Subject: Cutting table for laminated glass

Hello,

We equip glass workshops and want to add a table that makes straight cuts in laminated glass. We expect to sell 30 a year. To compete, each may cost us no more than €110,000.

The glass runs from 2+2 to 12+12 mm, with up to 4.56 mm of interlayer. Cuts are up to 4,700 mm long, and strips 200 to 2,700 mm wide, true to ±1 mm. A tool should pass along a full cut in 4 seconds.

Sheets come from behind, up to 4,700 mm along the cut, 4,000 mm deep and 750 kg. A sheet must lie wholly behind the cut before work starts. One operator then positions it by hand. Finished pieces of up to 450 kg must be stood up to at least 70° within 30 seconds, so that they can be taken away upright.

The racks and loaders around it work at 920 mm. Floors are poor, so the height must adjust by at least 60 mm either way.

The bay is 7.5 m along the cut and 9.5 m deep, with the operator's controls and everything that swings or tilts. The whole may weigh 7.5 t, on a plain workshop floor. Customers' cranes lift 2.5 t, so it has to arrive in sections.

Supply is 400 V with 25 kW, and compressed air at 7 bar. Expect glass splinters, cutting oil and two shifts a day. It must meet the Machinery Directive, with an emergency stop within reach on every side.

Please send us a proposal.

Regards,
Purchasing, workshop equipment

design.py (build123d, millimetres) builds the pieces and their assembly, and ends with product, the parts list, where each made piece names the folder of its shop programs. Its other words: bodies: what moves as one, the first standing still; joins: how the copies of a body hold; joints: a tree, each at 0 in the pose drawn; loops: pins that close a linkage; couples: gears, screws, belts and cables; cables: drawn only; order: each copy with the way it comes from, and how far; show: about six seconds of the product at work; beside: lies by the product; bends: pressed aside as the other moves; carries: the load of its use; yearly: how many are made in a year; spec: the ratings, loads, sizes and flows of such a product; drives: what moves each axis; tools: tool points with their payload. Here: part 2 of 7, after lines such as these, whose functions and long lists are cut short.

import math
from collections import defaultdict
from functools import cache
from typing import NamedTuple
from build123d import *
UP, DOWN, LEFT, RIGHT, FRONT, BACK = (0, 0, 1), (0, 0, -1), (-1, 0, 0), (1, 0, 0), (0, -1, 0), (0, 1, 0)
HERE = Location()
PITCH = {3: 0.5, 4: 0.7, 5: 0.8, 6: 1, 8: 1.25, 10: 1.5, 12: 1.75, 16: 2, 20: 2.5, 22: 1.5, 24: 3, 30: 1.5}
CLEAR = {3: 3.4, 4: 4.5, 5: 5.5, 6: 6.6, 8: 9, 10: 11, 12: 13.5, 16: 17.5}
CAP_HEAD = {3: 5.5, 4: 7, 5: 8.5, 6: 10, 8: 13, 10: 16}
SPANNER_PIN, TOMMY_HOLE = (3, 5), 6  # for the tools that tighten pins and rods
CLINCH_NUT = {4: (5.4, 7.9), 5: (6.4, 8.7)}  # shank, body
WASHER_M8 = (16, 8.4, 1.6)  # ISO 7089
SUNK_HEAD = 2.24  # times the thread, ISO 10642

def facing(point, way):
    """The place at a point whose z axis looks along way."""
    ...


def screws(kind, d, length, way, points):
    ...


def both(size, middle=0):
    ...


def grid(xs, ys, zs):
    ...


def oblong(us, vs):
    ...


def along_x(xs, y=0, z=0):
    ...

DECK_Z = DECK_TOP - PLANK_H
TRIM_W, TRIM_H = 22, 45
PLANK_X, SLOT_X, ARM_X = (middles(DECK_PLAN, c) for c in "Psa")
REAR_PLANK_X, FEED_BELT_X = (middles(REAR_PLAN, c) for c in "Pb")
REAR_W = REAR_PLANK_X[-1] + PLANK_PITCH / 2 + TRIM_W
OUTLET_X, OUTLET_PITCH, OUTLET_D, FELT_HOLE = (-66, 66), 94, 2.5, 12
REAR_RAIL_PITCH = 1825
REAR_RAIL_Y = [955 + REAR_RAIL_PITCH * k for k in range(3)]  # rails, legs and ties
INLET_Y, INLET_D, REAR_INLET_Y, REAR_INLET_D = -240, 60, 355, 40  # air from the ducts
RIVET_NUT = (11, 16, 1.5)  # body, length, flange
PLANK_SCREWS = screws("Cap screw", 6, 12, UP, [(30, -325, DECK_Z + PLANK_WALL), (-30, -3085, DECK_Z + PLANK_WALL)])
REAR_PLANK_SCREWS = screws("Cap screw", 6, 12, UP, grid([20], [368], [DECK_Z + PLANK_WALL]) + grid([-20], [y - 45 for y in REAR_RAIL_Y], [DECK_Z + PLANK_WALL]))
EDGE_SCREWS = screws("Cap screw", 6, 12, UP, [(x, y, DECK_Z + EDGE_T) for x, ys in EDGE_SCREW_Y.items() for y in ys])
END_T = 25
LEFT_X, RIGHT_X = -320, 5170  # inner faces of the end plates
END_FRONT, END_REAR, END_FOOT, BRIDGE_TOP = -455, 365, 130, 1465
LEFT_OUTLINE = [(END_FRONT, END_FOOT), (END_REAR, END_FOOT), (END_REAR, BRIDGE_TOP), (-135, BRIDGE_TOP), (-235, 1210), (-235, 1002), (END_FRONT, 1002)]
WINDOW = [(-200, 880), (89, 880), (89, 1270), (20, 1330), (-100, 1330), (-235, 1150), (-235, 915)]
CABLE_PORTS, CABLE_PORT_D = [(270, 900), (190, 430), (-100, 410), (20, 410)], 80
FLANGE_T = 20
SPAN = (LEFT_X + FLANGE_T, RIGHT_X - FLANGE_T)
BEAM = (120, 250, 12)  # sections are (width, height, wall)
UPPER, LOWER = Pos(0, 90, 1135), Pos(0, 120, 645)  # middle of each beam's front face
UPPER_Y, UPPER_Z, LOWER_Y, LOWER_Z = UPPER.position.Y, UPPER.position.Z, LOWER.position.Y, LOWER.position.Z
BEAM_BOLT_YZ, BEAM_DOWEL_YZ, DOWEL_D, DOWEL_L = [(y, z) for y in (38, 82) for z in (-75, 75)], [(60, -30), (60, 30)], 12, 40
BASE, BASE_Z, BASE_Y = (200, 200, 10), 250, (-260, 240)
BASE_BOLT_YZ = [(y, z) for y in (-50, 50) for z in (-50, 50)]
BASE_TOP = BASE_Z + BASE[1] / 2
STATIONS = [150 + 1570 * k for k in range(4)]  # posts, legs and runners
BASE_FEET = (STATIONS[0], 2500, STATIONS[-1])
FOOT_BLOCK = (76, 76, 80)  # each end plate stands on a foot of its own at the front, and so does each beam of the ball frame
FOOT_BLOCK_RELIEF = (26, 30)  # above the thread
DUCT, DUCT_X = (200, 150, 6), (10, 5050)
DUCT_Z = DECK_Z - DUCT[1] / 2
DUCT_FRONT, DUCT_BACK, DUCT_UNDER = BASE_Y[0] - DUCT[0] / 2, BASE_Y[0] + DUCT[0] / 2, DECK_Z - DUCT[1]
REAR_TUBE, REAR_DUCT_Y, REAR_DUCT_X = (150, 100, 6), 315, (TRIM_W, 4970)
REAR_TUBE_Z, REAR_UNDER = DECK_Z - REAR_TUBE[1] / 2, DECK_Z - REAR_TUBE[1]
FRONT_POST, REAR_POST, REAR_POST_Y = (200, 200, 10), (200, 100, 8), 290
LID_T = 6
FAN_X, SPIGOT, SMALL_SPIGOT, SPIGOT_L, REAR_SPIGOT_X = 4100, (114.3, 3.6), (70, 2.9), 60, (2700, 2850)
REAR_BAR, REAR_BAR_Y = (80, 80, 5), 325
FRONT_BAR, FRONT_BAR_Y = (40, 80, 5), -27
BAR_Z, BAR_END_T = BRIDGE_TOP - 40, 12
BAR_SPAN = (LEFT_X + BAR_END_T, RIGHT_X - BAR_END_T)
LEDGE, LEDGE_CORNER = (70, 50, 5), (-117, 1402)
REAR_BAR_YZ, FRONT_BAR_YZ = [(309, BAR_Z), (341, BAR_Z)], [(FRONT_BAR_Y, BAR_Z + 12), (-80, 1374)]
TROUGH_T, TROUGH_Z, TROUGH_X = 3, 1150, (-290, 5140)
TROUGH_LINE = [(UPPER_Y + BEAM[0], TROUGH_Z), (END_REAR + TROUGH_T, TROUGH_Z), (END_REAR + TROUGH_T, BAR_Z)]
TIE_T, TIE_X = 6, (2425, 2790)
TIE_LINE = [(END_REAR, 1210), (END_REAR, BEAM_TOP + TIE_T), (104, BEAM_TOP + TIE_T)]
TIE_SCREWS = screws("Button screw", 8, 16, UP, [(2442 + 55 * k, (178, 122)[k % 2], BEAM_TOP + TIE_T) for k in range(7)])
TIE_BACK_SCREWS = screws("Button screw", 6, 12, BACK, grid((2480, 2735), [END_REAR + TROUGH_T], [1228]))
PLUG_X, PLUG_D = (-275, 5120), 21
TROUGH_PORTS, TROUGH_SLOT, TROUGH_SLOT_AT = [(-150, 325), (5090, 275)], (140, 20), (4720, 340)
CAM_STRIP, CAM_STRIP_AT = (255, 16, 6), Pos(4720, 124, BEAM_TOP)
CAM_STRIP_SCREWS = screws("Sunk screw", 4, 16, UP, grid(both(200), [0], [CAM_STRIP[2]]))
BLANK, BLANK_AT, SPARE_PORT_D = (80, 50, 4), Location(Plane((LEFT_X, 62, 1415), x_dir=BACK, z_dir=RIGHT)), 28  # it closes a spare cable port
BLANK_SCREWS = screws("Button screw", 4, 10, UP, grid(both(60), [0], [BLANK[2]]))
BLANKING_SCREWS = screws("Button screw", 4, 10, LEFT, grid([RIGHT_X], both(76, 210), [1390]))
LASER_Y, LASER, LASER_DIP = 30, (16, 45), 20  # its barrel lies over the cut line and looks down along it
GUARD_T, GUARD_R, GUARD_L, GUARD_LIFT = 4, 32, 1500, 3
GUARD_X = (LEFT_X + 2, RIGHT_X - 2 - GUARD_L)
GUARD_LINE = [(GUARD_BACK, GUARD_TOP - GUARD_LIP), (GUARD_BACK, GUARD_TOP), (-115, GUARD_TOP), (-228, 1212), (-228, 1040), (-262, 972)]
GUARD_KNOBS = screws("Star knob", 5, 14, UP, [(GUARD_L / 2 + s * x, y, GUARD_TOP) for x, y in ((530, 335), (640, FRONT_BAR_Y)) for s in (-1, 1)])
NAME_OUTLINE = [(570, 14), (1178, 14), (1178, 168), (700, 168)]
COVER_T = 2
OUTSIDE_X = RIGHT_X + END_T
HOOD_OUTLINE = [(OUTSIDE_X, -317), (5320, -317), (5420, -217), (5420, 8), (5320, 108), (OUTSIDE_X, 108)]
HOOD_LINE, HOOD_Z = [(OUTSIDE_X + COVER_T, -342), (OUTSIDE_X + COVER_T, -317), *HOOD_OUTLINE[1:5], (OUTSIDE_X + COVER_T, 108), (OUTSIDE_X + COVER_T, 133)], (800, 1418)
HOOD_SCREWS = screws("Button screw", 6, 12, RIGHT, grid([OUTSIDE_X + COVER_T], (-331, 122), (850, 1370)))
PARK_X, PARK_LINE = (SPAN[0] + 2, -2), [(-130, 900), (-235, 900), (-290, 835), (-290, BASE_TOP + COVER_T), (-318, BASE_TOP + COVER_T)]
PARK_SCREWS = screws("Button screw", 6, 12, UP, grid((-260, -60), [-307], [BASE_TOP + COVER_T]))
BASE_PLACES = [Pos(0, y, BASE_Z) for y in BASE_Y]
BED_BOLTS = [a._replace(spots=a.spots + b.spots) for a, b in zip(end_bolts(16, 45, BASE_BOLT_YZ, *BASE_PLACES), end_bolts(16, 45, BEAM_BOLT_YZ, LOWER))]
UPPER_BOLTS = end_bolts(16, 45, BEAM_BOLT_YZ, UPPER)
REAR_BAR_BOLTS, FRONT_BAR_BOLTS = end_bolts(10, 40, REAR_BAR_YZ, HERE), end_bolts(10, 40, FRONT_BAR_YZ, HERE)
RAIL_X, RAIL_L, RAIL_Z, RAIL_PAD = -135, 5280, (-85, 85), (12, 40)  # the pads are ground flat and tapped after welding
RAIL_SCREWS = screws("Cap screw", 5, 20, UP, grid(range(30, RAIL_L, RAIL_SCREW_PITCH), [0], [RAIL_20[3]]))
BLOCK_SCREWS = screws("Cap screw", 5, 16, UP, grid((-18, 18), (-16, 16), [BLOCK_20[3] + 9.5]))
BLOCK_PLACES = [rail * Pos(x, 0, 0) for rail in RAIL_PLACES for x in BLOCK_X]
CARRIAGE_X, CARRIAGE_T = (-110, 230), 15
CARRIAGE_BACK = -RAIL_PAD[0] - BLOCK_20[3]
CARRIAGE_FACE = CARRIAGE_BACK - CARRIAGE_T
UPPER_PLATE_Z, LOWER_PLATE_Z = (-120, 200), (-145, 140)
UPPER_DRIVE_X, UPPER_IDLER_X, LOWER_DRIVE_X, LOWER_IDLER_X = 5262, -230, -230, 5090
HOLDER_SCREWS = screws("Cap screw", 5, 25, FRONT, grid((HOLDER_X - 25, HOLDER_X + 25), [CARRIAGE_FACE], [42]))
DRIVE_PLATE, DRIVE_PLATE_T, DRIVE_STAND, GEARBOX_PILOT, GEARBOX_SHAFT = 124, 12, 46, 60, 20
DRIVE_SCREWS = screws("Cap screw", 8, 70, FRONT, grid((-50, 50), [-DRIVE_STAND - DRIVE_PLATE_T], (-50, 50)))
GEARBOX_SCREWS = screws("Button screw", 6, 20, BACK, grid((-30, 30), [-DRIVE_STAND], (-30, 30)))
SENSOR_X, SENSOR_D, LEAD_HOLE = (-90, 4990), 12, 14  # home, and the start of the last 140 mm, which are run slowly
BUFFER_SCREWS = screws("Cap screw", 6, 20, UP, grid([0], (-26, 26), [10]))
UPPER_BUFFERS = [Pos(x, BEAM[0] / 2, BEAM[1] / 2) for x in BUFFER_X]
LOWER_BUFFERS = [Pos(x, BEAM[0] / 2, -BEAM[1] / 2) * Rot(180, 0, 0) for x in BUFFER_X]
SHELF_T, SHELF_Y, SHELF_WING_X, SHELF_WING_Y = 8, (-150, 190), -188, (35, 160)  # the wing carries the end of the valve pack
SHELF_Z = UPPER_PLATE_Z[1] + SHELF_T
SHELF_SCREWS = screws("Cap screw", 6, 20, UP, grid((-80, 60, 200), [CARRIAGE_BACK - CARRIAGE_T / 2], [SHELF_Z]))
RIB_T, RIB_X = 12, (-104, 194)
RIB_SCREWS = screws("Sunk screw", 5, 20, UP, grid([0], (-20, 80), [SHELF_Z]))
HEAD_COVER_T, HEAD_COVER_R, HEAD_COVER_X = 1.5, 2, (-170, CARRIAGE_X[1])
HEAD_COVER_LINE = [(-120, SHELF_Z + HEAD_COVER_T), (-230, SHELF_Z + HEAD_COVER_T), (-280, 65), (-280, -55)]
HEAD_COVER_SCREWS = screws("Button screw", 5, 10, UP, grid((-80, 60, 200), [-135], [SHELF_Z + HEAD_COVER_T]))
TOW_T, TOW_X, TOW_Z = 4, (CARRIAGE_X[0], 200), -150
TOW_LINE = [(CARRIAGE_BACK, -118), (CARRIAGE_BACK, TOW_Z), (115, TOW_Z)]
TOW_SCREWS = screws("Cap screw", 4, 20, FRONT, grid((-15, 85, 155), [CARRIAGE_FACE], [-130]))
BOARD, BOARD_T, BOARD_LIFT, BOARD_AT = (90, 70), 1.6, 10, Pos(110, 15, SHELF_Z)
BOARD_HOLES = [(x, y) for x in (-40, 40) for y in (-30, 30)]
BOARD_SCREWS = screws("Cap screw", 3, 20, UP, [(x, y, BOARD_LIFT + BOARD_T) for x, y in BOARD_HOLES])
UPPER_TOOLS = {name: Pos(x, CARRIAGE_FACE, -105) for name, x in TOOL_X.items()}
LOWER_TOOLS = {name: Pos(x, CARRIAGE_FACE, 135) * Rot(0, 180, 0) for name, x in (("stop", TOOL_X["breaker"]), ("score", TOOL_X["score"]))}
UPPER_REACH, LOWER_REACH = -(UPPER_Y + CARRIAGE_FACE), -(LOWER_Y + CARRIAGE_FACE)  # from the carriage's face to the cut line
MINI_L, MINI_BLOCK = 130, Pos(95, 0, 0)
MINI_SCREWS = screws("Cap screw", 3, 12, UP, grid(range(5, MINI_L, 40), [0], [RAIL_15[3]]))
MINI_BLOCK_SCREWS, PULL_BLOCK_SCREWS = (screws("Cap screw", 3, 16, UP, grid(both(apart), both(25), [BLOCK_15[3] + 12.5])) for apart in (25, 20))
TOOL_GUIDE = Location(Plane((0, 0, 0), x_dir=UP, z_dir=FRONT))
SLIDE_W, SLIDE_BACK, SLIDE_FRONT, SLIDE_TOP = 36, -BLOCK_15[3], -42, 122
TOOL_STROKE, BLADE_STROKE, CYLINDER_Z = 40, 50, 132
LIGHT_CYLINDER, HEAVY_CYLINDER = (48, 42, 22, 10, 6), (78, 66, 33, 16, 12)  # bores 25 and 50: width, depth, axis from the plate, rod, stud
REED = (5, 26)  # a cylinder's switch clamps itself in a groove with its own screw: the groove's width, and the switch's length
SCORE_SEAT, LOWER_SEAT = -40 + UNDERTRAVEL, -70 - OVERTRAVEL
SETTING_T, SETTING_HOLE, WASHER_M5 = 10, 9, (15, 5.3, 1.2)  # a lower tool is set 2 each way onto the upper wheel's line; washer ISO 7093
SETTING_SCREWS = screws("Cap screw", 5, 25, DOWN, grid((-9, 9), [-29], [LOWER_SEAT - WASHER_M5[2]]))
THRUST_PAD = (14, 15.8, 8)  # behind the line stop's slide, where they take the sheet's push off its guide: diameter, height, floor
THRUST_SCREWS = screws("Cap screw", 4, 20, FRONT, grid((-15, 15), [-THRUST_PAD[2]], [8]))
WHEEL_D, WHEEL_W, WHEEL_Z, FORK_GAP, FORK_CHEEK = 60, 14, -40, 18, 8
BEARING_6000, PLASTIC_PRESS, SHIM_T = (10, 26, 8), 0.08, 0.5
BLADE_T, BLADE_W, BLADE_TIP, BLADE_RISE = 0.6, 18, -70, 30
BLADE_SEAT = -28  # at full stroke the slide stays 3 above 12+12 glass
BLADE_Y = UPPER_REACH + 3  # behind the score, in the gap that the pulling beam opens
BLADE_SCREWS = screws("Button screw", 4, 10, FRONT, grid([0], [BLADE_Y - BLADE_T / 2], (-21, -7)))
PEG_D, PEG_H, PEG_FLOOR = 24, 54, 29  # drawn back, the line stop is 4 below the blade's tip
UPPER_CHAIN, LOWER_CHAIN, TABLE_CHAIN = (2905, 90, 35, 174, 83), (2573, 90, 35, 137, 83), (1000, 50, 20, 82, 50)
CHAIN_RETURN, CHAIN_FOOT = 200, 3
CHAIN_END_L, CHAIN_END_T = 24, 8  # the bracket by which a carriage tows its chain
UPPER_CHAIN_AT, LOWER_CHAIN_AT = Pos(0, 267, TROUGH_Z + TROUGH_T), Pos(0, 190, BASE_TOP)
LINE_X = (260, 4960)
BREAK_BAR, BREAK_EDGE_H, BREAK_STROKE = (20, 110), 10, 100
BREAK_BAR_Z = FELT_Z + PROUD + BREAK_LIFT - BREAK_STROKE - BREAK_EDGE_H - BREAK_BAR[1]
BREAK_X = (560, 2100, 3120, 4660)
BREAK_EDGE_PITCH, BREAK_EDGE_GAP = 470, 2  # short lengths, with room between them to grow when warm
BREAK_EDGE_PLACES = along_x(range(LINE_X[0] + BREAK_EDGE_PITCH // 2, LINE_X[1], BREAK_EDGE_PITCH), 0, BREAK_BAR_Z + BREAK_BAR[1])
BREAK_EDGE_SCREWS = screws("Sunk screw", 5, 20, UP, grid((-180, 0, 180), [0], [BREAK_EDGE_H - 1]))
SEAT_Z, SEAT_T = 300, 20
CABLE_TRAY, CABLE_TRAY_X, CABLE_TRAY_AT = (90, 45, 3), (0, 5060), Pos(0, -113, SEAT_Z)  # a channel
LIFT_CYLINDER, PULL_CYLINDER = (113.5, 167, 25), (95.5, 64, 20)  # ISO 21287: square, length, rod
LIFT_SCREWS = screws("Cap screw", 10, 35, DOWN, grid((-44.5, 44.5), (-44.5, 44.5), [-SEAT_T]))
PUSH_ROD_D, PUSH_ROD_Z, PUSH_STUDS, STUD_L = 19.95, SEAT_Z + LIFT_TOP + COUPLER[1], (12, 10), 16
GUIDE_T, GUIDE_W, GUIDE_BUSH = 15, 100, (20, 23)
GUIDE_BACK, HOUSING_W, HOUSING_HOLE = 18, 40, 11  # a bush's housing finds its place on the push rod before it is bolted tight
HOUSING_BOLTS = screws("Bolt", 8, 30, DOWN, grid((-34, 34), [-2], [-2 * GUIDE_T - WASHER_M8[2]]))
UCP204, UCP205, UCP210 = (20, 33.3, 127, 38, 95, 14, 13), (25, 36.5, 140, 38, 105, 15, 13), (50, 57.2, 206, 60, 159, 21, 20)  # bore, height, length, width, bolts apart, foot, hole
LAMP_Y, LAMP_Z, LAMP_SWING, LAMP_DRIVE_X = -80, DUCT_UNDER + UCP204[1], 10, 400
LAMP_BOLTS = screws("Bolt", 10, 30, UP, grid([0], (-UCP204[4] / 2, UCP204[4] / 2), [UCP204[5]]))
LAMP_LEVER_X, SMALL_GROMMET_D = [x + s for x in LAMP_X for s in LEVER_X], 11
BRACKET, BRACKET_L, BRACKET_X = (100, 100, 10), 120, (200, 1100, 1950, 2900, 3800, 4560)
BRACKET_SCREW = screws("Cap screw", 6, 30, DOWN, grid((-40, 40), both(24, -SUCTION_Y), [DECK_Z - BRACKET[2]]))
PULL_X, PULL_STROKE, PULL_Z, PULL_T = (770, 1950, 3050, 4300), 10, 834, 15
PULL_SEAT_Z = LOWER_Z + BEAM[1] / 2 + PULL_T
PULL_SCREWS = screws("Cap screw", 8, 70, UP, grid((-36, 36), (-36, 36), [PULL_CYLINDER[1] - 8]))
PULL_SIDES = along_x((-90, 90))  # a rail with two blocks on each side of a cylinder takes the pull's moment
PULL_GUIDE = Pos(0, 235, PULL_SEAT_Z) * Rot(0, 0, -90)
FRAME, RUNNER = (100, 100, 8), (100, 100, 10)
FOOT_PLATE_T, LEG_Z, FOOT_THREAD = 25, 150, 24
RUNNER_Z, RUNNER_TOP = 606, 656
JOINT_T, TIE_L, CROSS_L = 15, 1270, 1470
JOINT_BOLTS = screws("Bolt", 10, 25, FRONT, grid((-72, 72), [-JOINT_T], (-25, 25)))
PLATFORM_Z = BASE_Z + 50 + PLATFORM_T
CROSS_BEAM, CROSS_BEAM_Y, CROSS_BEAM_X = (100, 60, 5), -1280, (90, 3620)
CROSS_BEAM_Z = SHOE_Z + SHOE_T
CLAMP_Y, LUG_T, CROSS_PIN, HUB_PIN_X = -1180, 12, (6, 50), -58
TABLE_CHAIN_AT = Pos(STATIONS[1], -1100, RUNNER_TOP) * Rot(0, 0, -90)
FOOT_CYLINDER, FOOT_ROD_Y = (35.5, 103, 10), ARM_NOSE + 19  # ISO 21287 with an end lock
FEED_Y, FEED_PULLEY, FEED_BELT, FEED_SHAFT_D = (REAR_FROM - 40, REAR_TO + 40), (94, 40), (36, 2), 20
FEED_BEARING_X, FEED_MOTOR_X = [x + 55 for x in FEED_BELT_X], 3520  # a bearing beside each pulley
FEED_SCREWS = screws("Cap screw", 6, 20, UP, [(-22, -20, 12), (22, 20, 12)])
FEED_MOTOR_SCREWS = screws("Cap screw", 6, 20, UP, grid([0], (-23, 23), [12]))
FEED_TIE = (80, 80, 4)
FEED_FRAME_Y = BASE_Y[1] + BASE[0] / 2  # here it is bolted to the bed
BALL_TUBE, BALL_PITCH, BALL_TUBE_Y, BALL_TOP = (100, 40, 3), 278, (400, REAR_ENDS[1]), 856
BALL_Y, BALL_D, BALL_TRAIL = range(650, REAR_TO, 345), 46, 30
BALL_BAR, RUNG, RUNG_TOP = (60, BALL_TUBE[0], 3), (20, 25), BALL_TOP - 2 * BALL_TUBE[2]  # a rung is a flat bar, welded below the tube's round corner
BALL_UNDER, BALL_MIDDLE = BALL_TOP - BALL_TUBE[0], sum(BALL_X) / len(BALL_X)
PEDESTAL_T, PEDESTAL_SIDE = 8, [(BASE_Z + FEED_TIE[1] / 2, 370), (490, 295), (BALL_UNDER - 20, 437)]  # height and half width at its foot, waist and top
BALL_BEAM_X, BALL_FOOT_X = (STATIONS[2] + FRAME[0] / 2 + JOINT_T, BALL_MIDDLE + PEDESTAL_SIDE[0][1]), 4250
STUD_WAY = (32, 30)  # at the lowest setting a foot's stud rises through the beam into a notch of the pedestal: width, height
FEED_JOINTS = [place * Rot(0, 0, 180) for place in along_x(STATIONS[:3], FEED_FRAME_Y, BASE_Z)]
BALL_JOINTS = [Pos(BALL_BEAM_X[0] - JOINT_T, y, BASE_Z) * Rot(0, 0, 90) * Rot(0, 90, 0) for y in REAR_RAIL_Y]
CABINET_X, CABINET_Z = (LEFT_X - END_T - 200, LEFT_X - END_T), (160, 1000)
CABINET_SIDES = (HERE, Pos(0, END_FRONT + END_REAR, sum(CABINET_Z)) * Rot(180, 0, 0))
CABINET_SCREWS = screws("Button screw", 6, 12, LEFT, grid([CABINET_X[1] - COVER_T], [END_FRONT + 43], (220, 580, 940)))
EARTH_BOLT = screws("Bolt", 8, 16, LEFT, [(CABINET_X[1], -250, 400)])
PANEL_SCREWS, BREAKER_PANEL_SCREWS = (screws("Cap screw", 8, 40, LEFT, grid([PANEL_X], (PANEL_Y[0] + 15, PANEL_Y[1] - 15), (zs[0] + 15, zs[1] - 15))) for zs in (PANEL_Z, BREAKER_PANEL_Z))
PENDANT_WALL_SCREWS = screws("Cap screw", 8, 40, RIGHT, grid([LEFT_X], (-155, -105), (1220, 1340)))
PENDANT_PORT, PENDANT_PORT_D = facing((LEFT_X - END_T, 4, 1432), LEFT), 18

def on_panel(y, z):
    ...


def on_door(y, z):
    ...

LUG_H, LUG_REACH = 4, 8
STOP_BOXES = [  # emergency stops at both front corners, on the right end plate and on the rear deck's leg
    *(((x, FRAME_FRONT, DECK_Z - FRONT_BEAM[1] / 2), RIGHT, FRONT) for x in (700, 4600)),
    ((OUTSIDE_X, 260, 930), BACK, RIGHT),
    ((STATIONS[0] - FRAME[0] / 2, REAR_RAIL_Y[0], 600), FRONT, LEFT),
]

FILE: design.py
UNITS = {
    "Servo drive": ((60, 160, 140), 4, [on_panel(y, 860) for y in (190, 125, 60, -5)]),
    "Power supply": ((70, 125, 120), 6, [on_panel(-90, 870)]),
    "Motion controller": ((90, 110, 95), 3, [on_panel(-190, 870)]),
    "Fieldbus terminals": ((100, 100, 70), 8, [on_panel(-300, 870)]),
    "Contactor": ((45, 78, 88), 3, [on_panel(y, 690) for y in (-160, -105, -50, 5, 60, 115)]),
    "Safety relay": ((45, 100, 115), 6, [on_panel(175, 690)]),
    "Lamp relay": ((36, 90, 100), 2, [on_panel(y, 560) for y in (-30, 20, 70, 120, 170)]),
    "Terminal row": ((273, 55, 48), 24, [on_panel(-216.5, 550)]),
    "Isolator": ((66, 66, 70), 1, [on_panel(155, 320)]),
    "Breaker row": ((300, 85, 72), 6, [on_panel(-32, 310)]),
    "Lamp breakers": ((180, 85, 72), 5, [on_panel(-277, 310)]),
    "Head valve island": ((144, 84, 78), 8, [UPPER * Pos(45, 102, SHELF_Z)]),
    "Pressure regulator": ((45, 70, 78), 2, [UPPER * Pos(x, 102, SHELF_Z) for x in (-120, -73)]),
    "Wheel oiler": ((38, 50, 70), 1, [UPPER * Pos(-165, 84, SHELF_Z)]),
    "Head distributor": ((140, 44, 44), 4, [UPPER * Pos(-25, 4, SHELF_Z)]),
    "Edge sensor": ((16, 40, 45), 1, [UPPER * Pos(221, CARRIAGE_FACE, -70) * Rot(90, 0, 0)]),
    "Lower valve block": ((70, 50, 36), 3, [LOWER * Pos(20, CARRIAGE_FACE, -20) * Rot(90, 0, 0)]),
    "Table valve island": ((264, 90, 80), 11, [Pos(3572, -790, PLATFORM_Z)]),
    "Dump valve": ((70, 70, 110), 2, [Pos(3890, -700, PLATFORM_Z)]),
    "Pressure switch": ((30, 30, 40), 1, [Pos(3790, y, PLATFORM_Z) for y in (-700, -800, -900)]),
    "Stop box": ((68, 68, 53), 1, [Location(Plane(at, x_dir=across, z_dir=way)) for at, across, way in STOP_BOXES]),
    "Stop junction": ((150, 24, 12), 7, [Pos(1900, CROSS_BEAM_Y - CROSS_BEAM[0] / 2, CROSS_BEAM_Z + CROSS_BEAM[1] / 2) * Rot(90, 0, 0)]),
    "Air service unit": ((60, 190, 70), 2, [Location(Plane((STATIONS[0] - FRAME[0] / 2, REAR_RAIL_Y[0], 400), x_dir=FRONT, z_dir=LEFT))]),
    "Line laser": ((24, 50, 30), 1, [Location(Plane((RIGHT_X, LASER_Y, 1405), x_dir=FRONT, z_dir=LEFT))]),
    "Radio receiver": ((24, 45, 16), 1, [Pos(2000, 338, BRIDGE_TOP) * Rot(0, 0, 90)]),
    "Bridge junction": ((60, 70, 34), 2, [Location(Plane((LEFT_X, 205, 1405), x_dir=UP, z_dir=RIGHT))]),
}
UNITS["Bar regulator"] = (*UNITS["Pressure regulator"][:2], [Pos(3659, -680, PLATFORM_Z) * Rot(0, 0, 90)])  # a third one like the head's
BAR_VALVE, NEEDLE_D, NEEDLE_APART = 1, 9, 14  # the breaking bar's valve on the table's island, and the needles of its throttle plate
CABINET_UNITS, BREAKER_UNITS = list(UNITS)[:8], list(UNITS)[8:11]
HEAD_UNITS, HEAD_PLUG_H = list(UNITS)[11:15], 20
HANDLE_AT, LATCH_AT = on_door(*tuple(UNITS["Isolator"][2][0].position)[1:]), on_door(END_FRONT + 45, sum(CABINET_Z) / 2)
VENTS, VENT_D = [on_door(265, 300), on_door(120, 880)], 114  # the fan's, and the outlet
VENT_SCREWS = screws("Button screw", 4, 10, DOWN, grid(both(105), both(105), [-COVER_T - 2]))
HANDLE_SCREWS = screws("Button screw", 4, 8, UP, grid(both(48), [0], [0]))
LATCH_SCREWS = screws("Button screw", 4, 6, DOWN, grid([16], both(20), [-COVER_T]))
FAN_AT, FAN_MOUNT_H, FAN_FEET = Pos(FAN_X, -1020, PLATFORM_Z), 20, [(x, y) for x in (-100, 360) for y in (-150, 150)]
FAN_SCREWS = screws("Bolt", 8, 16, UP, [(x, y, FAN_MOUNT_H + 8) for x, y in FAN_FEET])
PUMP_AT, RECEIVER_AT = Pos(3560, -1065, PLATFORM_Z), Pos(4640, -950, PLATFORM_Z)
FOOT_BOLTS = screws("Bolt", 8, 16, UP, grid((-75, 75), (-120, 120), [8]))


def lug_screws(name):
    """The two screws of such a unit, in its own coordinates."""
    reach = UNITS[name][0][1] / 2 + LUG_REACH
    return screws("Cap screw", 4, 10, UP, grid([0], (-reach, reach), [LUG_H]))


def cylinder_screws(size):
    """They cross a tool cylinder's body on each side of its bore."""
    x = size[0] / 2 - 6
    return screws("Cap screw", 5, 50, FRONT, [(-x, -40, CYLINDER_Z + 10), (x, -40, CYLINDER_Z + 58)])


def tool_size(name):
    return HEAVY_CYLINDER if name == "breaker" else LIGHT_CYLINDER


def tool_reed(size, stroke):
    """The place of the switch that tells when a tool is drawn back. A switch's groove opens toward -y, and its lead leaves along z."""
    return Pos(0, -size[1], CYLINDER_Z + stroke + 25)


LIFT_REED = Pos(25, -LIFT_CYLINDER[0] / 2, 30)  # bar down
LIFT_TOP_REED = LIFT_REED * Pos(-50, 0, BREAK_STROKE)  # bar up, in a second groove
LAMP_REED = Pos(-50, -33, UCP204[1] + 22) * Rot(0, -90, 0)  # lamp parked
FOOT_REED = Pos(0, -FOOT_CYLINDER[0] / 2, FOOT_CYLINDER[1] - 25) * Rot(0, 180, 0)  # foot up


def chain_end(chain):
    """The place of the towing bracket's top, from the chain's own."""
    return Pos(CHAIN_RETURN - CHAIN_END_L / 2, 0, chain[3] + CHAIN_END_T)


def tow_screws(chain, grip):
    """Through a wall of the carriage into that bracket."""
    return screws("Cap screw", 5, 16 if grip >= CHAIN_END_T else 12, UP, grid([0], (10 - chain[1] / 2, 0), [grip]))


UPPER_TOW, LOWER_TOW, TABLE_TOW = UPPER_CHAIN_AT * chain_end(UPPER_CHAIN), LOWER_CHAIN_AT * chain_end(LOWER_CHAIN), TABLE_CHAIN_AT * chain_end(TABLE_CHAIN)
UPPER_TOW_SCREWS = tow_screws(UPPER_CHAIN, SHELF_T).at(UPPER_TOW)
LOWER_TOW_SCREWS = tow_screws(LOWER_CHAIN, TOW_T).at(LOWER_TOW)
TABLE_TOW_SCREWS = tow_screws(TABLE_CHAIN, CROSS_BEAM[2]).at(TABLE_TOW)


def chain_screws(chain):
    return screws("Button screw", 5, 10, UP, grid([chain[0] - 12], (12 - chain[1] / 2, chain[1] / 2 - 12), [CHAIN_FOOT]))


# ================================================================ features, used inside a BuildPart
ACROSS = {"X": Plane.YZ, "Y": Plane.ZX, "Z": Plane.XY}
HANGING, STANDING = (Align.CENTER, Align.CENTER, Align.MAX), (Align.CENTER, Align.CENTER, Align.MIN)


def block(xs, ys, zs, mode=Mode.ADD):
    with Locations((min(xs), min(ys), min(zs))):
        Box(abs(xs[1] - xs[0]), abs(ys[1] - ys[0]), abs(zs[1] - zs[0]), align=Align.MIN, mode=mode)


def rod(axis, d, ends, at=(0, 0), mode=Mode.ADD):
    """A round along an axis; at is its middle on the next two axes."""
    with Locations(ACROSS[axis].location * Pos(*at, min(ends))):
        Cylinder(d / 2, abs(ends[1] - ends[0]), align=STANDING, mode=mode)


def tube(axis, section, ends, at=(0, 0), sharp=False):
    """A length of hollow section; steel has outer corners of twice the wall."""
    w, h, wall = section
    with BuildSketch(ACROSS[axis].offset(ends[0])) as ring:
        with Locations(at):
            if sharp:
                Rectangle(w, h)
                Rectangle(w - 2 * wall, h - 2 * wall, mode=Mode.SUBTRACT)
            else:
                RectangleRounded(w, h, 2 * wall)
                RectangleRounded(w - 2 * wall, h - 2 * wall, wall, mode=Mode.SUBTRACT)
    extrude(ring.sketch, amount=ends[1] - ends[0], dir=ACROSS[axis].z_dir)


def prism(axis, outline, ends, r=0, mode=Mode.ADD):
    """An outline on the next two axes, with its corners rounded, drawn along an axis."""
    with BuildSketch(ACROSS[axis].offset(ends[0])) as shape:
        Polygon(*outline, align=None)
        if r:
            fillet(shape.vertices(), r)
    extrude(shape.sketch, amount=ends[1] - ends[0], dir=ACROSS[axis].z_dir, mode=mode)


def folded(axis, line, t, ends, r=None):
    """Sheet bent along a line of corners; the metal lies to the left of the line, and r is the inner radius."""
    r = r or t
    points = [Vector(p) for p in line]
    lefts = [Vector(0, 0, 1).cross(b - a).normalized() for a, b in zip(points, points[1:])]
    inner = [p + (m + n) * (t / (1 + m.dot(n))) for p, m, n in zip(points, [lefts[0], *lefts], [*lefts, lefts[-1]])]
    with BuildSketch(ACROSS[axis].offset(ends[0])) as strip:
        Polygon(*[(p.X, p.Y) for p in points + inner[::-1]], align=None)
        for k in range(1, len(points) - 1):
            corners = (inner[k], points[k]) if lefts[k - 1].cross(lefts[k]).Z > 0 else (points[k], inner[k])
            for corner, radius in zip(corners, (r, r + t)):
                fillet(strip.vertices().sort_by_distance(corner)[0], radius)
    extrude(strip.sketch, amount=ends[1] - ends[0], dir=ACROSS[axis].z_dir)


def turned(outline, place=HERE, mode=Mode.ADD):
    """An outline of (radius, height) revolved about the z axis of a place."""
    with BuildSketch(Plane(place * Plane.XZ.location)) as half:
        Polygon(*outline, align=None)
    revolve(half.sketch, Axis.Z.located(place), mode=mode)


def holes(spots, d, depth, start=0):
    with Locations(*[spot * Pos(0, 0, -start) for spot in spots]):
        Cylinder(d / 2, depth - start, align=HANGING, mode=Mode.SUBTRACT)


def drilled(way, points, d, depth):
    holes([facing(p, way) for p in points], d, depth)


def slotted(spot, d, long, depth, start=0):
    """A slot along the x axis of a spot."""
    with BuildSketch(Plane(spot * Pos(0, 0, -start))) as slot:
        SlotOverall(long, d)
    extrude(slot.sketch, amount=start - depth, mode=Mode.SUBTRACT)


def tapped(way, points, d, depth):
    """Threads at their major diameter, with the tap drill's run-on below."""
    drilled(way, points, d - PITCH[d], depth + 3 * PITCH[d])
    drilled(way, points, d, depth)


def threads_for(*patterns):
    for p in patterns:
        holes(p.spots, p.d - PITCH[p.d], p.length + 5 * PITCH[p.d])
        holes(p.spots, p.d, p.length + 2 * PITCH[p.d])


def clearance_for(*patterns, sunk=0):
    """Clearance holes; sunk is the depth of a counterbore above the heads' seat."""
    for p in patterns:
        holes(p.spots, CLEAR[p.d], p.length)
        if p.kind == "Sunk screw":
            head = SUNK_HEAD * p.d / 2 + sunk
            with Locations(*[spot * Pos(0, 0, sunk) for spot in p.spots]):
                Cone(p.d / 2, head, head - p.d / 2, align=HANGING, mode=Mode.SUBTRACT)
        elif sunk:
            holes(p.spots, CAP_HEAD[p.d] + 1, 0, -sunk)


def spanner_holes(top, apart, d):
    """In the face of a round head, for a pin spanner."""
    drilled(UP, grid(both(apart), [0], [top]), d, d)


def clinch_holes(*patterns):
    for p in patterns:
        holes(p.spots, CLINCH_NUT[p.d][0], p.length)


def reed_groove(place, length):
    with Locations(place):
        Box(REED[0], 2 * REED[0], 2 * length, mode=Mode.SUBTRACT)


def seats_for(*names, origin=HERE):
    """Tapped holes under bought units, in a piece whose origin lies at origin."""
    threads_for(*(lug_screws(name).at(*(origin.inverse() * place for place in UNITS[name][2])) for name in names))


# ================================================================ bed: lower beam, base, ducts and rear frame
def plain_tube(axis, section, length):
    with BuildPart() as piece:
        tube(axis, section, (0, length))
    return piece.part


def flat_piece(axis, outline, t, r=0):
    with BuildPart() as piece:
        prism(axis, outline, (0, t), r)
    return piece.part


def lid(section, t=LID_T):
    """Closes the end of a tube that runs along x."""
    return flat_piece("X", oblong(both(section[0]), both(section[1])), t, 2 * section[2])


def base_beam():
    tube("X", BASE, SPAN)
    drilled(DOWN, grid(BASE_FEET, [0], [-BASE[1] / 2]), 30, 2 * BASE[2])


def make_front_base_beam():
    with BuildPart() as beam:
        base_beam()
        threads_for(JOINT_BOLTS.at(*along_x(STATIONS, -BASE[0] / 2)), PARK_SCREWS.at(BASE_PLACES[0].inverse()))
    return beam.part


def make_rear_base_beam():
    with BuildPart() as beam:
        base_beam()
        threads_for(chain_screws(LOWER_CHAIN).at(BASE_PLACES[1].inverse() * LOWER_CHAIN_AT))
        threads_for(JOINT_BOLTS.at(*FEED_JOINTS).at(BASE_PLACES[1].inverse()))
    return beam.part


def make_base_flange():
    with BuildPart() as flange:
        prism("X", oblong(both(BASE[0] + 30), both(BASE[1] + 30)), (0, FLANGE_T), 10)
        tapped(LEFT, [(0, y, z) for y, z in BASE_BOLT_YZ], 16, FLANGE_T)
    return flange.part


def make_foot_plate():
    with BuildPart() as plate:
        prism("Z", oblong(both(120), both(120)), (-FOOT_PLATE_T, 0), 10)
        tapped(UP, [(0, 0, 0)], FOOT_THREAD, FOOT_PLATE_T)
    return plate.part


def make_foot_block():
    (long, wide, high), (relief, deep) = FOOT_BLOCK, FOOT_BLOCK_RELIEF
    with BuildPart() as piece:
        block(both(long), both(wide), (0, high))
        tapped(DOWN, [(0, 0, 0)], FOOT_THREAD, high)
        turned([(0, high), (relief / 2, high), (relief / 2, high - deep), (0, high - deep - 0.3 * relief)], mode=Mode.SUBTRACT)
    return piece.part


def make_cylinder_seat():
    with BuildPart() as plate:
        block(both(200), (BASE_Y[0] + BASE[0] / 2, BASE_Y[1] - BASE[0] / 2), (-SEAT_T, 0))
        clearance_for(LIFT_SCREWS)
    return plate.part


def make_cable_tray():
    w, h, t = CABLE_TRAY
    with BuildPart() as tray:
        block(CABLE_TRAY_X, both(w), (0, h))
        block(CABLE_TRAY_X, both(w - 2 * t), (t, h), Mode.SUBTRACT)
    return tray.part


def make_front_post():
    with BuildPart() as post:
        tube("Z", FRONT_POST, (0, DUCT_UNDER - BASE_TOP))
        threads_for(JOINT_BOLTS.at(Pos(0, -FRONT_POST[1] / 2, RUNNER_Z - BASE_TOP)))
    return post.part


def make_rear_post():
    return plain_tube("Z", REAR_POST, REAR_UNDER - BASE_TOP)


def guide_beam(buffers, idler_x):
    tube("X", BEAM, SPAN, (BEAM[0] / 2, 0))
    tapped(FRONT, grid((*SENSOR_X, idler_x), [0], [0]), SENSOR_D, BEAM[2])
    drilled(BACK, grid(SENSOR_X, [BEAM[0]], [0]), LEAD_HOLE, BEAM[2])
    threads_for(BUFFER_SCREWS.at(*buffers))


def make_lower_beam():
    with BuildPart() as beam:
        guide_beam(LOWER_BUFFERS, LOWER_IDLER_X)
        threads_for(DRIVE_SCREWS.at(Pos(LOWER_DRIVE_X, 0, 0)))
    return beam.part


def make_upper_beam():
    with BuildPart() as beam:
        guide_beam(UPPER_BUFFERS, UPPER_IDLER_X)
        threads_for(TIE_SCREWS.at(UPPER.inverse()), CAM_STRIP_SCREWS.at(UPPER.inverse() * CAM_STRIP_AT))
    return beam.part


def make_beam_flange():
    with BuildPart() as flange:
        prism("X", oblong((0, BEAM[0] + 15), both(BEAM[1] + 30)), (0, FLANGE_T), 10)
        tapped(LEFT, [(0, y, z) for y, z in BEAM_BOLT_YZ], 16, FLANGE_T)
        drilled(LEFT, [(0, y, z) for y, z in BEAM_DOWEL_YZ], DOWEL_D, FLANGE_T)
    return flange.part


def make_rail_pad():
    with BuildPart() as pad:
        block((0, RAIL_L), both(RAIL_PAD[1]), (-RAIL_PAD[0], 0))
        threads_for(RAIL_SCREWS)
    return pad.part


def make_air_duct():
    with BuildPart() as duct:
        tube("X", DUCT, DUCT_X, (BASE_Y[0], DUCT_Z))
        drilled(UP, [(x + s, INLET_Y, DECK_Z) for x in PLANK_X for s in OUTLET_X], INLET_D, DUCT[2])
        drilled(FRONT, [(FAN_X, DUCT_FRONT, DUCT_Z)], 90, DUCT[2])
        drilled(FRONT, grid(REAR_SPIGOT_X, [DUCT_FRONT], [DUCT_Z]), 64, DUCT[2])
        threads_for(PLANK_SCREWS.only(0).at(*along_x(PLANK_X)))
    return duct.part


def make_duct_lid():
    return lid(DUCT)


def spigot(size):
    with BuildPart() as pipe:
        rod("Y", size[0], (0, SPIGOT_L))
        rod("Y", size[0] - 2 * size[1], (0, SPIGOT_L), mode=Mode.SUBTRACT)
    return pipe.part


def make_fan_spigot():
    return spigot(SPIGOT)


def make_hose_spigot():
    return spigot(SMALL_SPIGOT)


def make_guide_plate():
    (left, right), notch = both(GUIDE_W), both(30)
    with BuildPart() as plate:
        prism("Z", [(left, -250), (right, -250), (right, GUIDE_BACK), (notch[1], GUIDE_BACK), (notch[1], notch[0]), (notch[0], notch[0]), (notch[0], GUIDE_BACK), (left, GUIDE_BACK)], (-GUIDE_T, 0), 8)
        threads_for(LAMP_BOLTS.at(Pos(0, LAMP_Y, 0)), HOUSING_BOLTS)
    return plate.part


def make_bush_housing():
    with BuildPart() as housing:
        block(both(GUIDE_W), (GUIDE_BACK - HOUSING_W, GUIDE_BACK), (-2 * GUIDE_T, -GUIDE_T))
        drilled(UP, [(0, 0, -GUIDE_T)], GUIDE_BUSH[1], GUIDE_T)
        holes(HOUSING_BOLTS.spots, HOUSING_HOLE, HOUSING_BOLTS.length)
    return housing.part


ANGLE_TURN = Rot(-90, 0, 0)  # hangs an angle section with one leg down and one toward the back
BRACKET_PLACES = [Pos(x, DUCT_BACK, DECK_Z) * ANGLE_TURN for x in BRACKET_X]


def angle(section, ends):
    w, h, t = section
    prism("X", [(0, 0), (w, 0), (w, t), (t, t), (t, h), (0, h)], ends)


def make_suction_bracket():
    with BuildPart() as bracket:
        angle(BRACKET, both(BRACKET_L))
        clearance_for(BRACKET_SCREW.at(BRACKET_PLACES[0].inverse() * Pos(BRACKET_X[0], 0, 0)))
    return bracket.part


def make_pull_seat():
    with BuildPart() as plate:
        prism("Z", oblong(both(250), (103, 237)), (PULL_SEAT_Z - PULL_T, PULL_SEAT_Z), 6)
        threads_for(MINI_SCREWS.at(PULL_GUIDE).at(*PULL_SIDES))
    return plate.part


def make_pull_upright():
    with BuildPart() as plate:
        block(both(110), (PULL_SEAT_Z - PULL_Z, 54), (-PULL_T, 0))
        threads_for(PULL_SCREWS)
    return plate.part


REAR_DECK_SCREWS = (EDGE_SCREWS.at(Pos(REAR_PLANK_X[0], 0, 0)), REAR_PLANK_SCREWS.at(*along_x(REAR_PLANK_X[1:])))


def make_rear_duct():
    with BuildPart() as duct:
        tube("X", REAR_TUBE, REAR_DUCT_X, (REAR_DUCT_Y, REAR_TUBE_Z))
        drilled(UP, [(x + s, REAR_INLET_Y, DECK_Z) for x in REAR_PLANK_X[1:] for s in OUTLET_X], REAR_INLET_D, REAR_TUBE[2])
        drilled(BACK, grid(REAR_SPIGOT_X, [REAR_DUCT_Y + REAR_TUBE[0] / 2], [REAR_TUBE_Z]), 64, REAR_TUBE[2])
        threads_for(*REAR_DECK_SCREWS, FEED_SCREWS.at(*along_x(FEED_BEARING_X, FEED_Y[0], DECK_Z)), FEED_MOTOR_SCREWS.at(Pos(FEED_MOTOR_X, FEED_Y[0], DECK_Z)))
    return duct.part


REAR_RAIL_X = (TRIM_W, REAR_W - TRIM_W)


def make_rear_rail():
    with BuildPart() as rail:
        tube("X", REAR_TUBE, REAR_RAIL_X, (REAR_RAIL_Y[0], REAR_TUBE_Z))
        threads_for(*REAR_DECK_SCREWS)
    return rail.part


def make_idler_rail():
    with BuildPart() as rail:
        tube("X", REAR_TUBE, REAR_RAIL_X, (REAR_RAIL_Y[-1], REAR_TUBE_Z))
        threads_for(*REAR_DECK_SCREWS, FEED_SCREWS.at(*along_x(FEED_BEARING_X, FEED_Y[1], DECK_Z)))
    return rail.part


def make_rear_lid():
    return lid(REAR_TUBE)


def make_rear_lower_tie():
    return plain_tube("Y", FEED_TIE, REAR_RAIL_Y[0] - FRAME[0] / 2 - FEED_FRAME_Y - JOINT_T)


def make_feed_tie():
    return plain_tube("Y", FEED_TIE, REAR_RAIL_PITCH - FRAME[0])


def make_rear_leg():
    return plain_tube("Z", FRAME, REAR_UNDER - LEG_Z)


def make_rear_corner_leg():
    with BuildPart() as leg:
        add(make_rear_leg())
        seats_for("Stop box", "Air service unit", origin=Pos(STATIONS[0], REAR_RAIL_Y[0], LEG_Z))
    return leg.part


def make_rear_side_leg():
    with BuildPart() as leg:
        add(make_rear_leg())
        threads_for(JOINT_BOLTS.at(Pos(-STATIONS[2], -REAR_RAIL_Y[0], -LEG_Z) * BALL_JOINTS[0]))
    return leg.part


def make_ball_beam():
    with BuildPart() as beam:
        tube("X", FEED_TIE, BALL_BEAM_X)
        drilled(DOWN, [(BALL_FOOT_X, 0, -FEED_TIE[1] / 2)], STUD_WAY[0], FEED_TIE[1])
    return beam.part


def make_ball_bar():
    return plain_tube("X", BALL_BAR, BALL_PITCH - BALL_TUBE[1])


def make_ball_bracket():
    """A waisted pedestal under the four bars."""
    right, left = ([(z, s * half) for z, half in PEDESTAL_SIDE] for s in (1, -1))
    with BuildPart() as plate:
        with BuildSketch(ACROSS["Y"]):
            with BuildLine():
                ThreePointArc(*right)
                Polyline(right[-1], (BALL_UNDER, right[-1][1]), (BALL_UNDER, left[-1][1]), left[-1])
                ThreePointArc(*left)
                Line(left[0], right[0])
            make_face()
        extrude(amount=PEDESTAL_T / 2, both=True)
        prism("Y", oblong(both(2 * STUD_WAY[1], PEDESTAL_SIDE[0][0]), both(STUD_WAY[0], BALL_FOOT_X - BALL_MIDDLE)), both(PEDESTAL_T), 5, Mode.SUBTRACT)
    return plate.part

def make_ball_tube():
    with BuildPart() as bar:
        tube("Y", BALL_TUBE, BALL_TUBE_Y)
        drilled(UP, grid([0], BALL_Y, [BALL_TUBE[0] / 2]), RIVET_NUT[0], BALL_TUBE[2])
    return bar.part


def make_ball_tube_lid():
    return flat_piece("Y", oblong(both(BALL_TUBE[0]), both(BALL_TUBE[1])), BALL_TUBE[2], 2 * BALL_TUBE[2])


def make_rung():
    return flat_piece("X", oblong(both(RUNG[0]), both(RUNG[1])), BALL_PITCH - BALL_TUBE[1])


# ================================================================ end plates, upper bridge and covers
def end_plate(side, outline, x):
    prism("X", outline, (x, x + END_T), 8)
    clearance_for(BED_BOLTS[side], UPPER_BOLTS[side], REAR_BAR_BOLTS[side], FRONT_BAR_BOLTS[side])
    drilled(LEFT, [(beam * Pos(x, y, z)).position for beam in (UPPER, LOWER) for y, z in BEAM_DOWEL_YZ], DOWEL_D, END_T)


def make_left_end_plate():
    with BuildPart() as plate:
        end_plate(0, LEFT_OUTLINE, LEFT_X - END_T)
        drilled(RIGHT, [(LEFT_X, y, z) for y, z in CABLE_PORTS], CABLE_PORT_D, END_T)
        threads_for(CABINET_SCREWS.at(*CABINET_SIDES), PANEL_SCREWS, BREAKER_PANEL_SCREWS, EARTH_BOLT, BLANK_SCREWS.at(BLANK_AT))
        holes([BLANK_AT], SPARE_PORT_D, END_T)
        holes([PENDANT_PORT], PENDANT_PORT_D, END_T)
        clearance_for(PENDANT_WALL_SCREWS)
        seats_for("Bridge junction")
    return plate.part


def make_right_end_plate():
    with BuildPart() as plate:
        end_plate(1, oblong((END_FRONT, END_REAR), (END_FOOT, BRIDGE_TOP)), RIGHT_X)
        prism("X", WINDOW, (RIGHT_X, OUTSIDE_X), 20, Mode.SUBTRACT)
        threads_for(HOOD_SCREWS, BLANKING_SCREWS)
        seats_for("Line laser", "Stop box")
    return plate.part


def make_drive_tongue():
    with BuildPart() as plate:
        block((OUTSIDE_X - UPPER_DRIVE_X, 60), (0, DRIVE_PLATE_T), both(DRIVE_PLATE))
        threads_for(DRIVE_SCREWS)
    return plate.part


def make_rear_bar():
    with BuildPart() as bar:
        tube("X", REAR_BAR, BAR_SPAN, (REAR_BAR_Y, BAR_Z))
        threads_for(GUARD_KNOBS.at(*along_x(GUARD_X)))
        drilled(UP, grid(PLUG_X, [REAR_BAR_Y], [BRIDGE_TOP]), PLUG_D, REAR_BAR[2])
        seats_for("Radio receiver")
    return bar.part


def make_rear_bar_end():
    with BuildPart() as plate:
        prism("X", oblong(both(REAR_BAR[0], REAR_BAR_Y), both(REAR_BAR[1], BAR_Z)), (0, BAR_END_T), 2 * REAR_BAR[2])
        tapped(LEFT, [(0, y, z) for y, z in REAR_BAR_YZ], 10, BAR_END_T)
    return plate.part


def make_front_bar():
    with BuildPart() as bar:
        tube("X", FRONT_BAR, BAR_SPAN, (FRONT_BAR_Y, BAR_Z))
        threads_for(GUARD_KNOBS.at(*along_x(GUARD_X)))
    return bar.part


def make_ledge():
    with BuildPart() as ledge:
        angle((LEDGE[1], LEDGE[0], LEDGE[2]), BAR_SPAN)
        drilled(FRONT, grid(PLUG_X, [0], [LEDGE[0] / 2]), PLUG_D, LEDGE[2])
    return ledge.part


def make_front_bar_end():
    (y, z), (front, back) = LEDGE_CORNER, both(FRONT_BAR[0], FRONT_BAR_Y)
    with BuildPart() as plate:
        prism("X", [(y, z - LEDGE[1]), (back, z - LEDGE[1]), (back, BRIDGE_TOP), (front, BRIDGE_TOP), (front, z), (y, z)], (0, BAR_END_T), 3)
        tapped(LEFT, [(0, y, z) for y, z in FRONT_BAR_YZ], 10, BAR_END_T)
    return plate.part


def make_trough():
    with BuildPart() as trough:
        folded("X", TROUGH_LINE, TROUGH_T, TROUGH_X)
        drilled(DOWN, [(*port, TROUGH_Z) for port in TROUGH_PORTS], 60, TROUGH_T)
        with BuildSketch(Plane.XY.offset(TROUGH_Z)):
            with Locations(TROUGH_SLOT_AT):
                SlotOverall(*TROUGH_SLOT)
        extrude(amount=TROUGH_T, mode=Mode.SUBTRACT)
        clinch_holes(chain_screws(UPPER_CHAIN).at(UPPER_CHAIN_AT))
        clearance_for(TIE_BACK_SCREWS)
    return trough.part


def make_tie_plate():
    with BuildPart() as plate:
        folded("X", TIE_LINE, TIE_T, TIE_X)
        clearance_for(TIE_SCREWS)
        threads_for(TIE_BACK_SCREWS)
    return plate.part


def make_cam_strip():
    with BuildPart() as strip:
        Box(*CAM_STRIP, align=STANDING)
        clearance_for(CAM_STRIP_SCREWS)
    return strip.part


def make_blanking_plate():
    with BuildPart() as plate:
        prism("Z", oblong(both(BLANK[0]), both(BLANK[1])), (0, BLANK[2]), 4)
        clearance_for(BLANK_SCREWS)
    return plate.part


def make_guard():
    with BuildPart() as guard:
        folded("X", GUARD_LINE, GUARD_T, (0, GUARD_L), GUARD_R)
        holes(GUARD_KNOBS.spots, 8, GUARD_T)
    return guard.part


def make_name_plate():
    return flat_piece("Z", NAME_OUTLINE, 1, 3)


def make_drive_hood():
    with BuildPart() as hood:
        folded("Z", HOOD_LINE, COVER_T, HOOD_Z)
        clearance_for(HOOD_SCREWS)
        for _, z in BEAM_BOLT_YZ[:2]:  # clears the beam's bolts
            block((OUTSIDE_X, OUTSIDE_X + COVER_T), (HOOD_OUTLINE[-1][1] + 5, END_REAR), both(40, UPPER_Z + z), Mode.SUBTRACT)
    return hood.part


def make_hood_lid():
    return flat_piece("Z", HOOD_OUTLINE, COVER_T, 2)


def make_park_cover():
    with BuildPart() as cover:
        folded("X", PARK_LINE, COVER_T, PARK_X)
        clearance_for(PARK_SCREWS)
    return cover.part


# ================================================================ cutting carriages
def make_drive_plate():
    with BuildPart() as plate:
        prism("Y", oblong(both(DRIVE_PLATE), both(DRIVE_PLATE)), (-DRIVE_STAND - DRIVE_PLATE_T, -DRIVE_STAND), 8)
        drilled(BACK, [(0, -DRIVE_STAND, 0)], GEARBOX_PILOT, DRIVE_PLATE_T)
        clearance_for(DRIVE_SCREWS, GEARBOX_SCREWS)
    return plate.part


def sleeve(outside, bore, length, edge=0.5):
    with BuildPart() as ring:
        r, R = bore / 2, outside / 2
        turned([(r, 0), (R - edge, 0), (R, edge), (R, length - edge), (R - edge, length), (r, length)])
    return ring.part


def make_drive_spacer():
    return sleeve(16, CLEAR[8], DRIVE_STAND)


def carriage_plate(zs, tools):
    prism("Y", oblong(zs, CARRIAGE_X), (CARRIAGE_FACE, CARRIAGE_BACK), 3)
    clearance_for(BLOCK_SCREWS.at(*BLOCK_PLACES), sunk=CARRIAGE_T)
    clearance_for(HOLDER_SCREWS)
    for name, tool in tools.items():
        fixing = cylinder_screws(tool_size(name)).at(tool)
        threads_for(MINI_SCREWS.at(tool * TOOL_GUIDE), fixing)
        holes(fixing.spots, fixing.d - PITCH[fixing.d], fixing.length + CARRIAGE_T)


def make_upper_carriage_plate():
    with BuildPart() as plate:
        carriage_plate(UPPER_PLATE_Z, UPPER_TOOLS)
        threads_for(SHELF_SCREWS)
        seats_for("Edge sensor", origin=UPPER)
    return plate.part


def make_lower_carriage_plate():
    with BuildPart() as plate:
        carriage_plate(LOWER_PLATE_Z, LOWER_TOOLS)
        clearance_for(TOW_SCREWS)
        threads_for(THRUST_SCREWS.at(LOWER_TOOLS["stop"]))
        seats_for("Lower valve block", origin=LOWER)
    return plate.part


def make_shelf():
    with BuildPart() as shelf:
        (left, _), (front, back) = CARRIAGE_X, SHELF_WING_Y
        wing = [(left, back), (SHELF_WING_X, back), (SHELF_WING_X, front), (left, front)]
        prism("Z", oblong(CARRIAGE_X, SHELF_Y) + wing, (SHELF_Z - SHELF_T, SHELF_Z), 5)
        clearance_for(SHELF_SCREWS, RIB_SCREWS.at(*along_x(RIB_X)), UPPER_TOW_SCREWS.at(UPPER.inverse()))
        threads_for(HEAD_COVER_SCREWS, BOARD_SCREWS.at(BOARD_AT))
        seats_for(*HEAD_UNITS, origin=UPPER)
        drilled(UP, grid((-20, 120), [-95], [SHELF_Z]), 36, SHELF_T)
    return shelf.part


def make_rib():
    top = UPPER_PLATE_Z[1]
    with BuildPart() as rib:
        prism("X", [(CARRIAGE_BACK, top - 57), (70, top - 57), (100, top - 27), (100, top), (CARRIAGE_BACK, top)], both(RIB_T), 2)
        threads_for(RIB_SCREWS)
    return rib.part


def make_head_cover():
    with BuildPart() as cover:
        folded("X", HEAD_COVER_LINE, HEAD_COVER_T, HEAD_COVER_X, HEAD_COVER_R)
        clearance_for(HEAD_COVER_SCREWS)
    return cover.part


def make_tow_bracket():
    with BuildPart() as bracket:
        folded("X", TOW_LINE, TOW_T, TOW_X)
        threads_for(TOW_SCREWS)
        clearance_for(LOWER_TOW_SCREWS.at(LOWER.inverse()))
    return bracket.part


def make_valve_board():
    with BuildPart() as board:
        prism("Z", oblong(both(BOARD[0]), both(BOARD[1])), (0, BOARD_T))
        drilled(UP, [(x, y, BOARD_T) for x, y in BOARD_HOLES], 3.2, BOARD_T)
    return board.part


def slide(outline, cylinder):
    """A tool slide: screwed to the guide's block, with the cylinder's stud in its top."""
    prism("X", outline, both(SLIDE_W))
    clearance_for(MINI_BLOCK_SCREWS.at(TOOL_GUIDE * MINI_BLOCK), sunk=30)
    tapped(UP, [(0, -cylinder[2], SLIDE_TOP)], cylinder[4], 14)


def make_scoring_slide():
    with BuildPart() as piece:
        slide(oblong((SLIDE_FRONT, SLIDE_BACK), (SCORE_SEAT, SLIDE_TOP)), LIGHT_CYLINDER)
        tapped(DOWN, [(0, UPPER_REACH, SCORE_SEAT)], 8, 15)
    return piece.part


def make_lower_slide():
    with BuildPart() as piece:
        slide(oblong((SLIDE_FRONT, SLIDE_BACK), (LOWER_SEAT + SETTING_T, SLIDE_TOP)), LIGHT_CYLINDER)
        threads_for(SETTING_SCREWS)
    return piece.part


def make_setting_plate():
    with BuildPart() as plate:
        prism("Z", oblong(both(SLIDE_W), (LOWER_REACH - PEG_D / 2, SLIDE_BACK - 2)), (LOWER_SEAT, LOWER_SEAT + SETTING_T), 3)
        holes(SETTING_SCREWS.spots, SETTING_HOLE, SETTING_SCREWS.length)
        tapped(DOWN, [(0, LOWER_REACH, LOWER_SEAT)], 8, SETTING_T)
    return plate.part


def make_thrust_pad():
    d, high, floor = THRUST_PAD
    with BuildPart() as pad:
        add(sleeve(d, CLEAR[THRUST_SCREWS.d], high))
        drilled(UP, [(0, 0, high)], CAP_HEAD[THRUST_SCREWS.d] + 1, high - floor)
    return pad.part


FORK = both(FORK_GAP + 2 * FORK_CHEEK, UPPER_REACH)


def make_breaker_slide():
    tip, root = WHEEL_Z - 14, WHEEL_Z + WHEEL_D / 2 + 4
    near, far = both(FORK_GAP, UPPER_REACH)
    with BuildPart() as piece:
        slide([(FORK[0], tip), (near, tip), (near, root), (far, root), (far, tip), (FORK[1], tip), (FORK[1], SLIDE_TOP), (FORK[0], SLIDE_TOP)], HEAVY_CYLINDER)
        fillet(piece.edges().filter_by(Axis.X).filter_by_position(Axis.Z, root - 1, root + 1), 7)
        drilled(FRONT, [(0, FORK[0], WHEEL_Z)], BEARING_6000[0], FORK_CHEEK)
        tapped(BACK, [(0, FORK[1], WHEEL_Z)], 8, FORK_CHEEK)
    return piece.part


def make_blade_slide():
    seat = BLADE_Y + BLADE_T / 2
    with BuildPart() as piece:
        slide([(SLIDE_BACK, SLIDE_TOP), (SLIDE_FRONT, SLIDE_TOP), (SLIDE_FRONT, 20), (seat, 5), (seat, BLADE_SEAT), (SLIDE_BACK, BLADE_SEAT)], LIGHT_CYLINDER)
        fillet(piece.edges().filter_by(Axis.X).sort_by_distance((0, seat, 5))[0], 7)
        tapped(FRONT, [(0, seat, s.position.Z) for s in BLADE_SCREWS.spots], 4, SLIDE_BACK - seat)
    return piece.part


WHEEL_SEAT = (BEARING_6000[1] - 4, BEARING_6000[1] - PLASTIC_PRESS, WHEEL_W / 2 - SHIM_T)


def make_breaking_wheel():
    """A rib between its two bearings keeps it in place both ways."""
    with BuildPart() as wheel:
        rib, seat, deep = WHEEL_SEAT
        add(sleeve(WHEEL_D, rib, WHEEL_W, 4))
        for span in ((0, deep), (WHEEL_W - deep, WHEEL_W)):
            rod("Z", seat, span, mode=Mode.SUBTRACT)
    return wheel.part


AXLE_D, AXLE_L = 9.98, FORK_CHEEK + FORK_GAP - 0.2


def threaded_end(d, tip, shoulder):
    """The outline of a stud from its tip to its shoulder: chamfer, thread and relief."""
    way, core = math.copysign(1, shoulder - tip), round(d / 2 - 0.7 * PITCH[d], 1)
    relief = shoulder - way * math.ceil(2 * PITCH[d])
    return [(0, tip), (core, tip), (d / 2, tip + way * (d / 2 - core)), (d / 2, relief), (core, relief), (core, shoulder)]


def make_wheel_axle():
    with BuildPart() as axle:
        turned([*threaded_end(8, -AXLE_L - FORK_CHEEK, -AXLE_L), (AXLE_D / 2, -AXLE_L), (AXLE_D / 2, 0), (8, 0), (8, 4.5), (7.5, 5), (0, 5)])
        spanner_holes(5, 9, SPANNER_PIN[0])
    return axle.part


def make_line_stop():
    with BuildPart() as peg:
        add(sleeve(PEG_D, CLEAR[8], PEG_H, 1.5))
        drilled(UP, [(0, 0, PEG_H)], WASHER_M8[0] + 1, PEG_H - PEG_FLOOR)
    return peg.part


# ================================================================ breaking bar, lamp and suction beams
def make_breaking_bar():
    with BuildPart() as bar:
        block(LINE_X, both(BREAK_BAR[0]), (BREAK_BAR_Z, BREAK_BAR_Z + BREAK_BAR[1]))
        tapped(DOWN, grid(BREAK_X, [0], [BREAK_BAR_Z]), PUSH_STUDS[1], STUD_L + 4)
        threads_for(BREAK_EDGE_SCREWS.at(*BREAK_EDGE_PLACES))
    return bar.part


BREAK_EDGE_OUTLINE = [(-10, 0), (10, 0), (10, 7), (7.5, BREAK_EDGE_H), (-7.5, BREAK_EDGE_H), (-10, 7)]


def make_breaking_edge():
    with BuildPart() as edge:
        prism("X", BREAK_EDGE_OUTLINE, both(BREAK_EDGE_PITCH - BREAK_EDGE_GAP))
        clearance_for(BREAK_EDGE_SCREWS, sunk=1)
    return edge.part


def make_push_rod():
    long, r = BREAK_BAR_Z - PUSH_ROD_Z, PUSH_ROD_D / 2
    with BuildPart() as piece:
        turned([*threaded_end(PUSH_STUDS[0], -STUD_L, 0), (r - 1, 0), (r, 1), (r, long - 1), (r - 1, long), *threaded_end(PUSH_STUDS[1], long + STUD_L, long)[::-1]])
        rod("Y", TOMMY_HOLE, both(PUSH_ROD_D + 2), (long - 15, 0), Mode.SUBTRACT)  # for a tommy bar
    return piece.part


def shaft(d, ends):
    with BuildPart() as bar:
        rod("X", d, ends)
    return bar.part


LAMP_SHAFT_X = (LAMP_DRIVE_X - 20, LAMP_LEVER_X[-1] + 20)


def make_lamp_shaft():
    with BuildPart() as bar:
        rod("X", UCP204[0], LAMP_SHAFT_X)
        drilled(FRONT, grid(LAMP_LEVER_X, [-UCP204[0] / 2], [0]), CROSS_PIN[0], UCP204[0])
    return bar.part
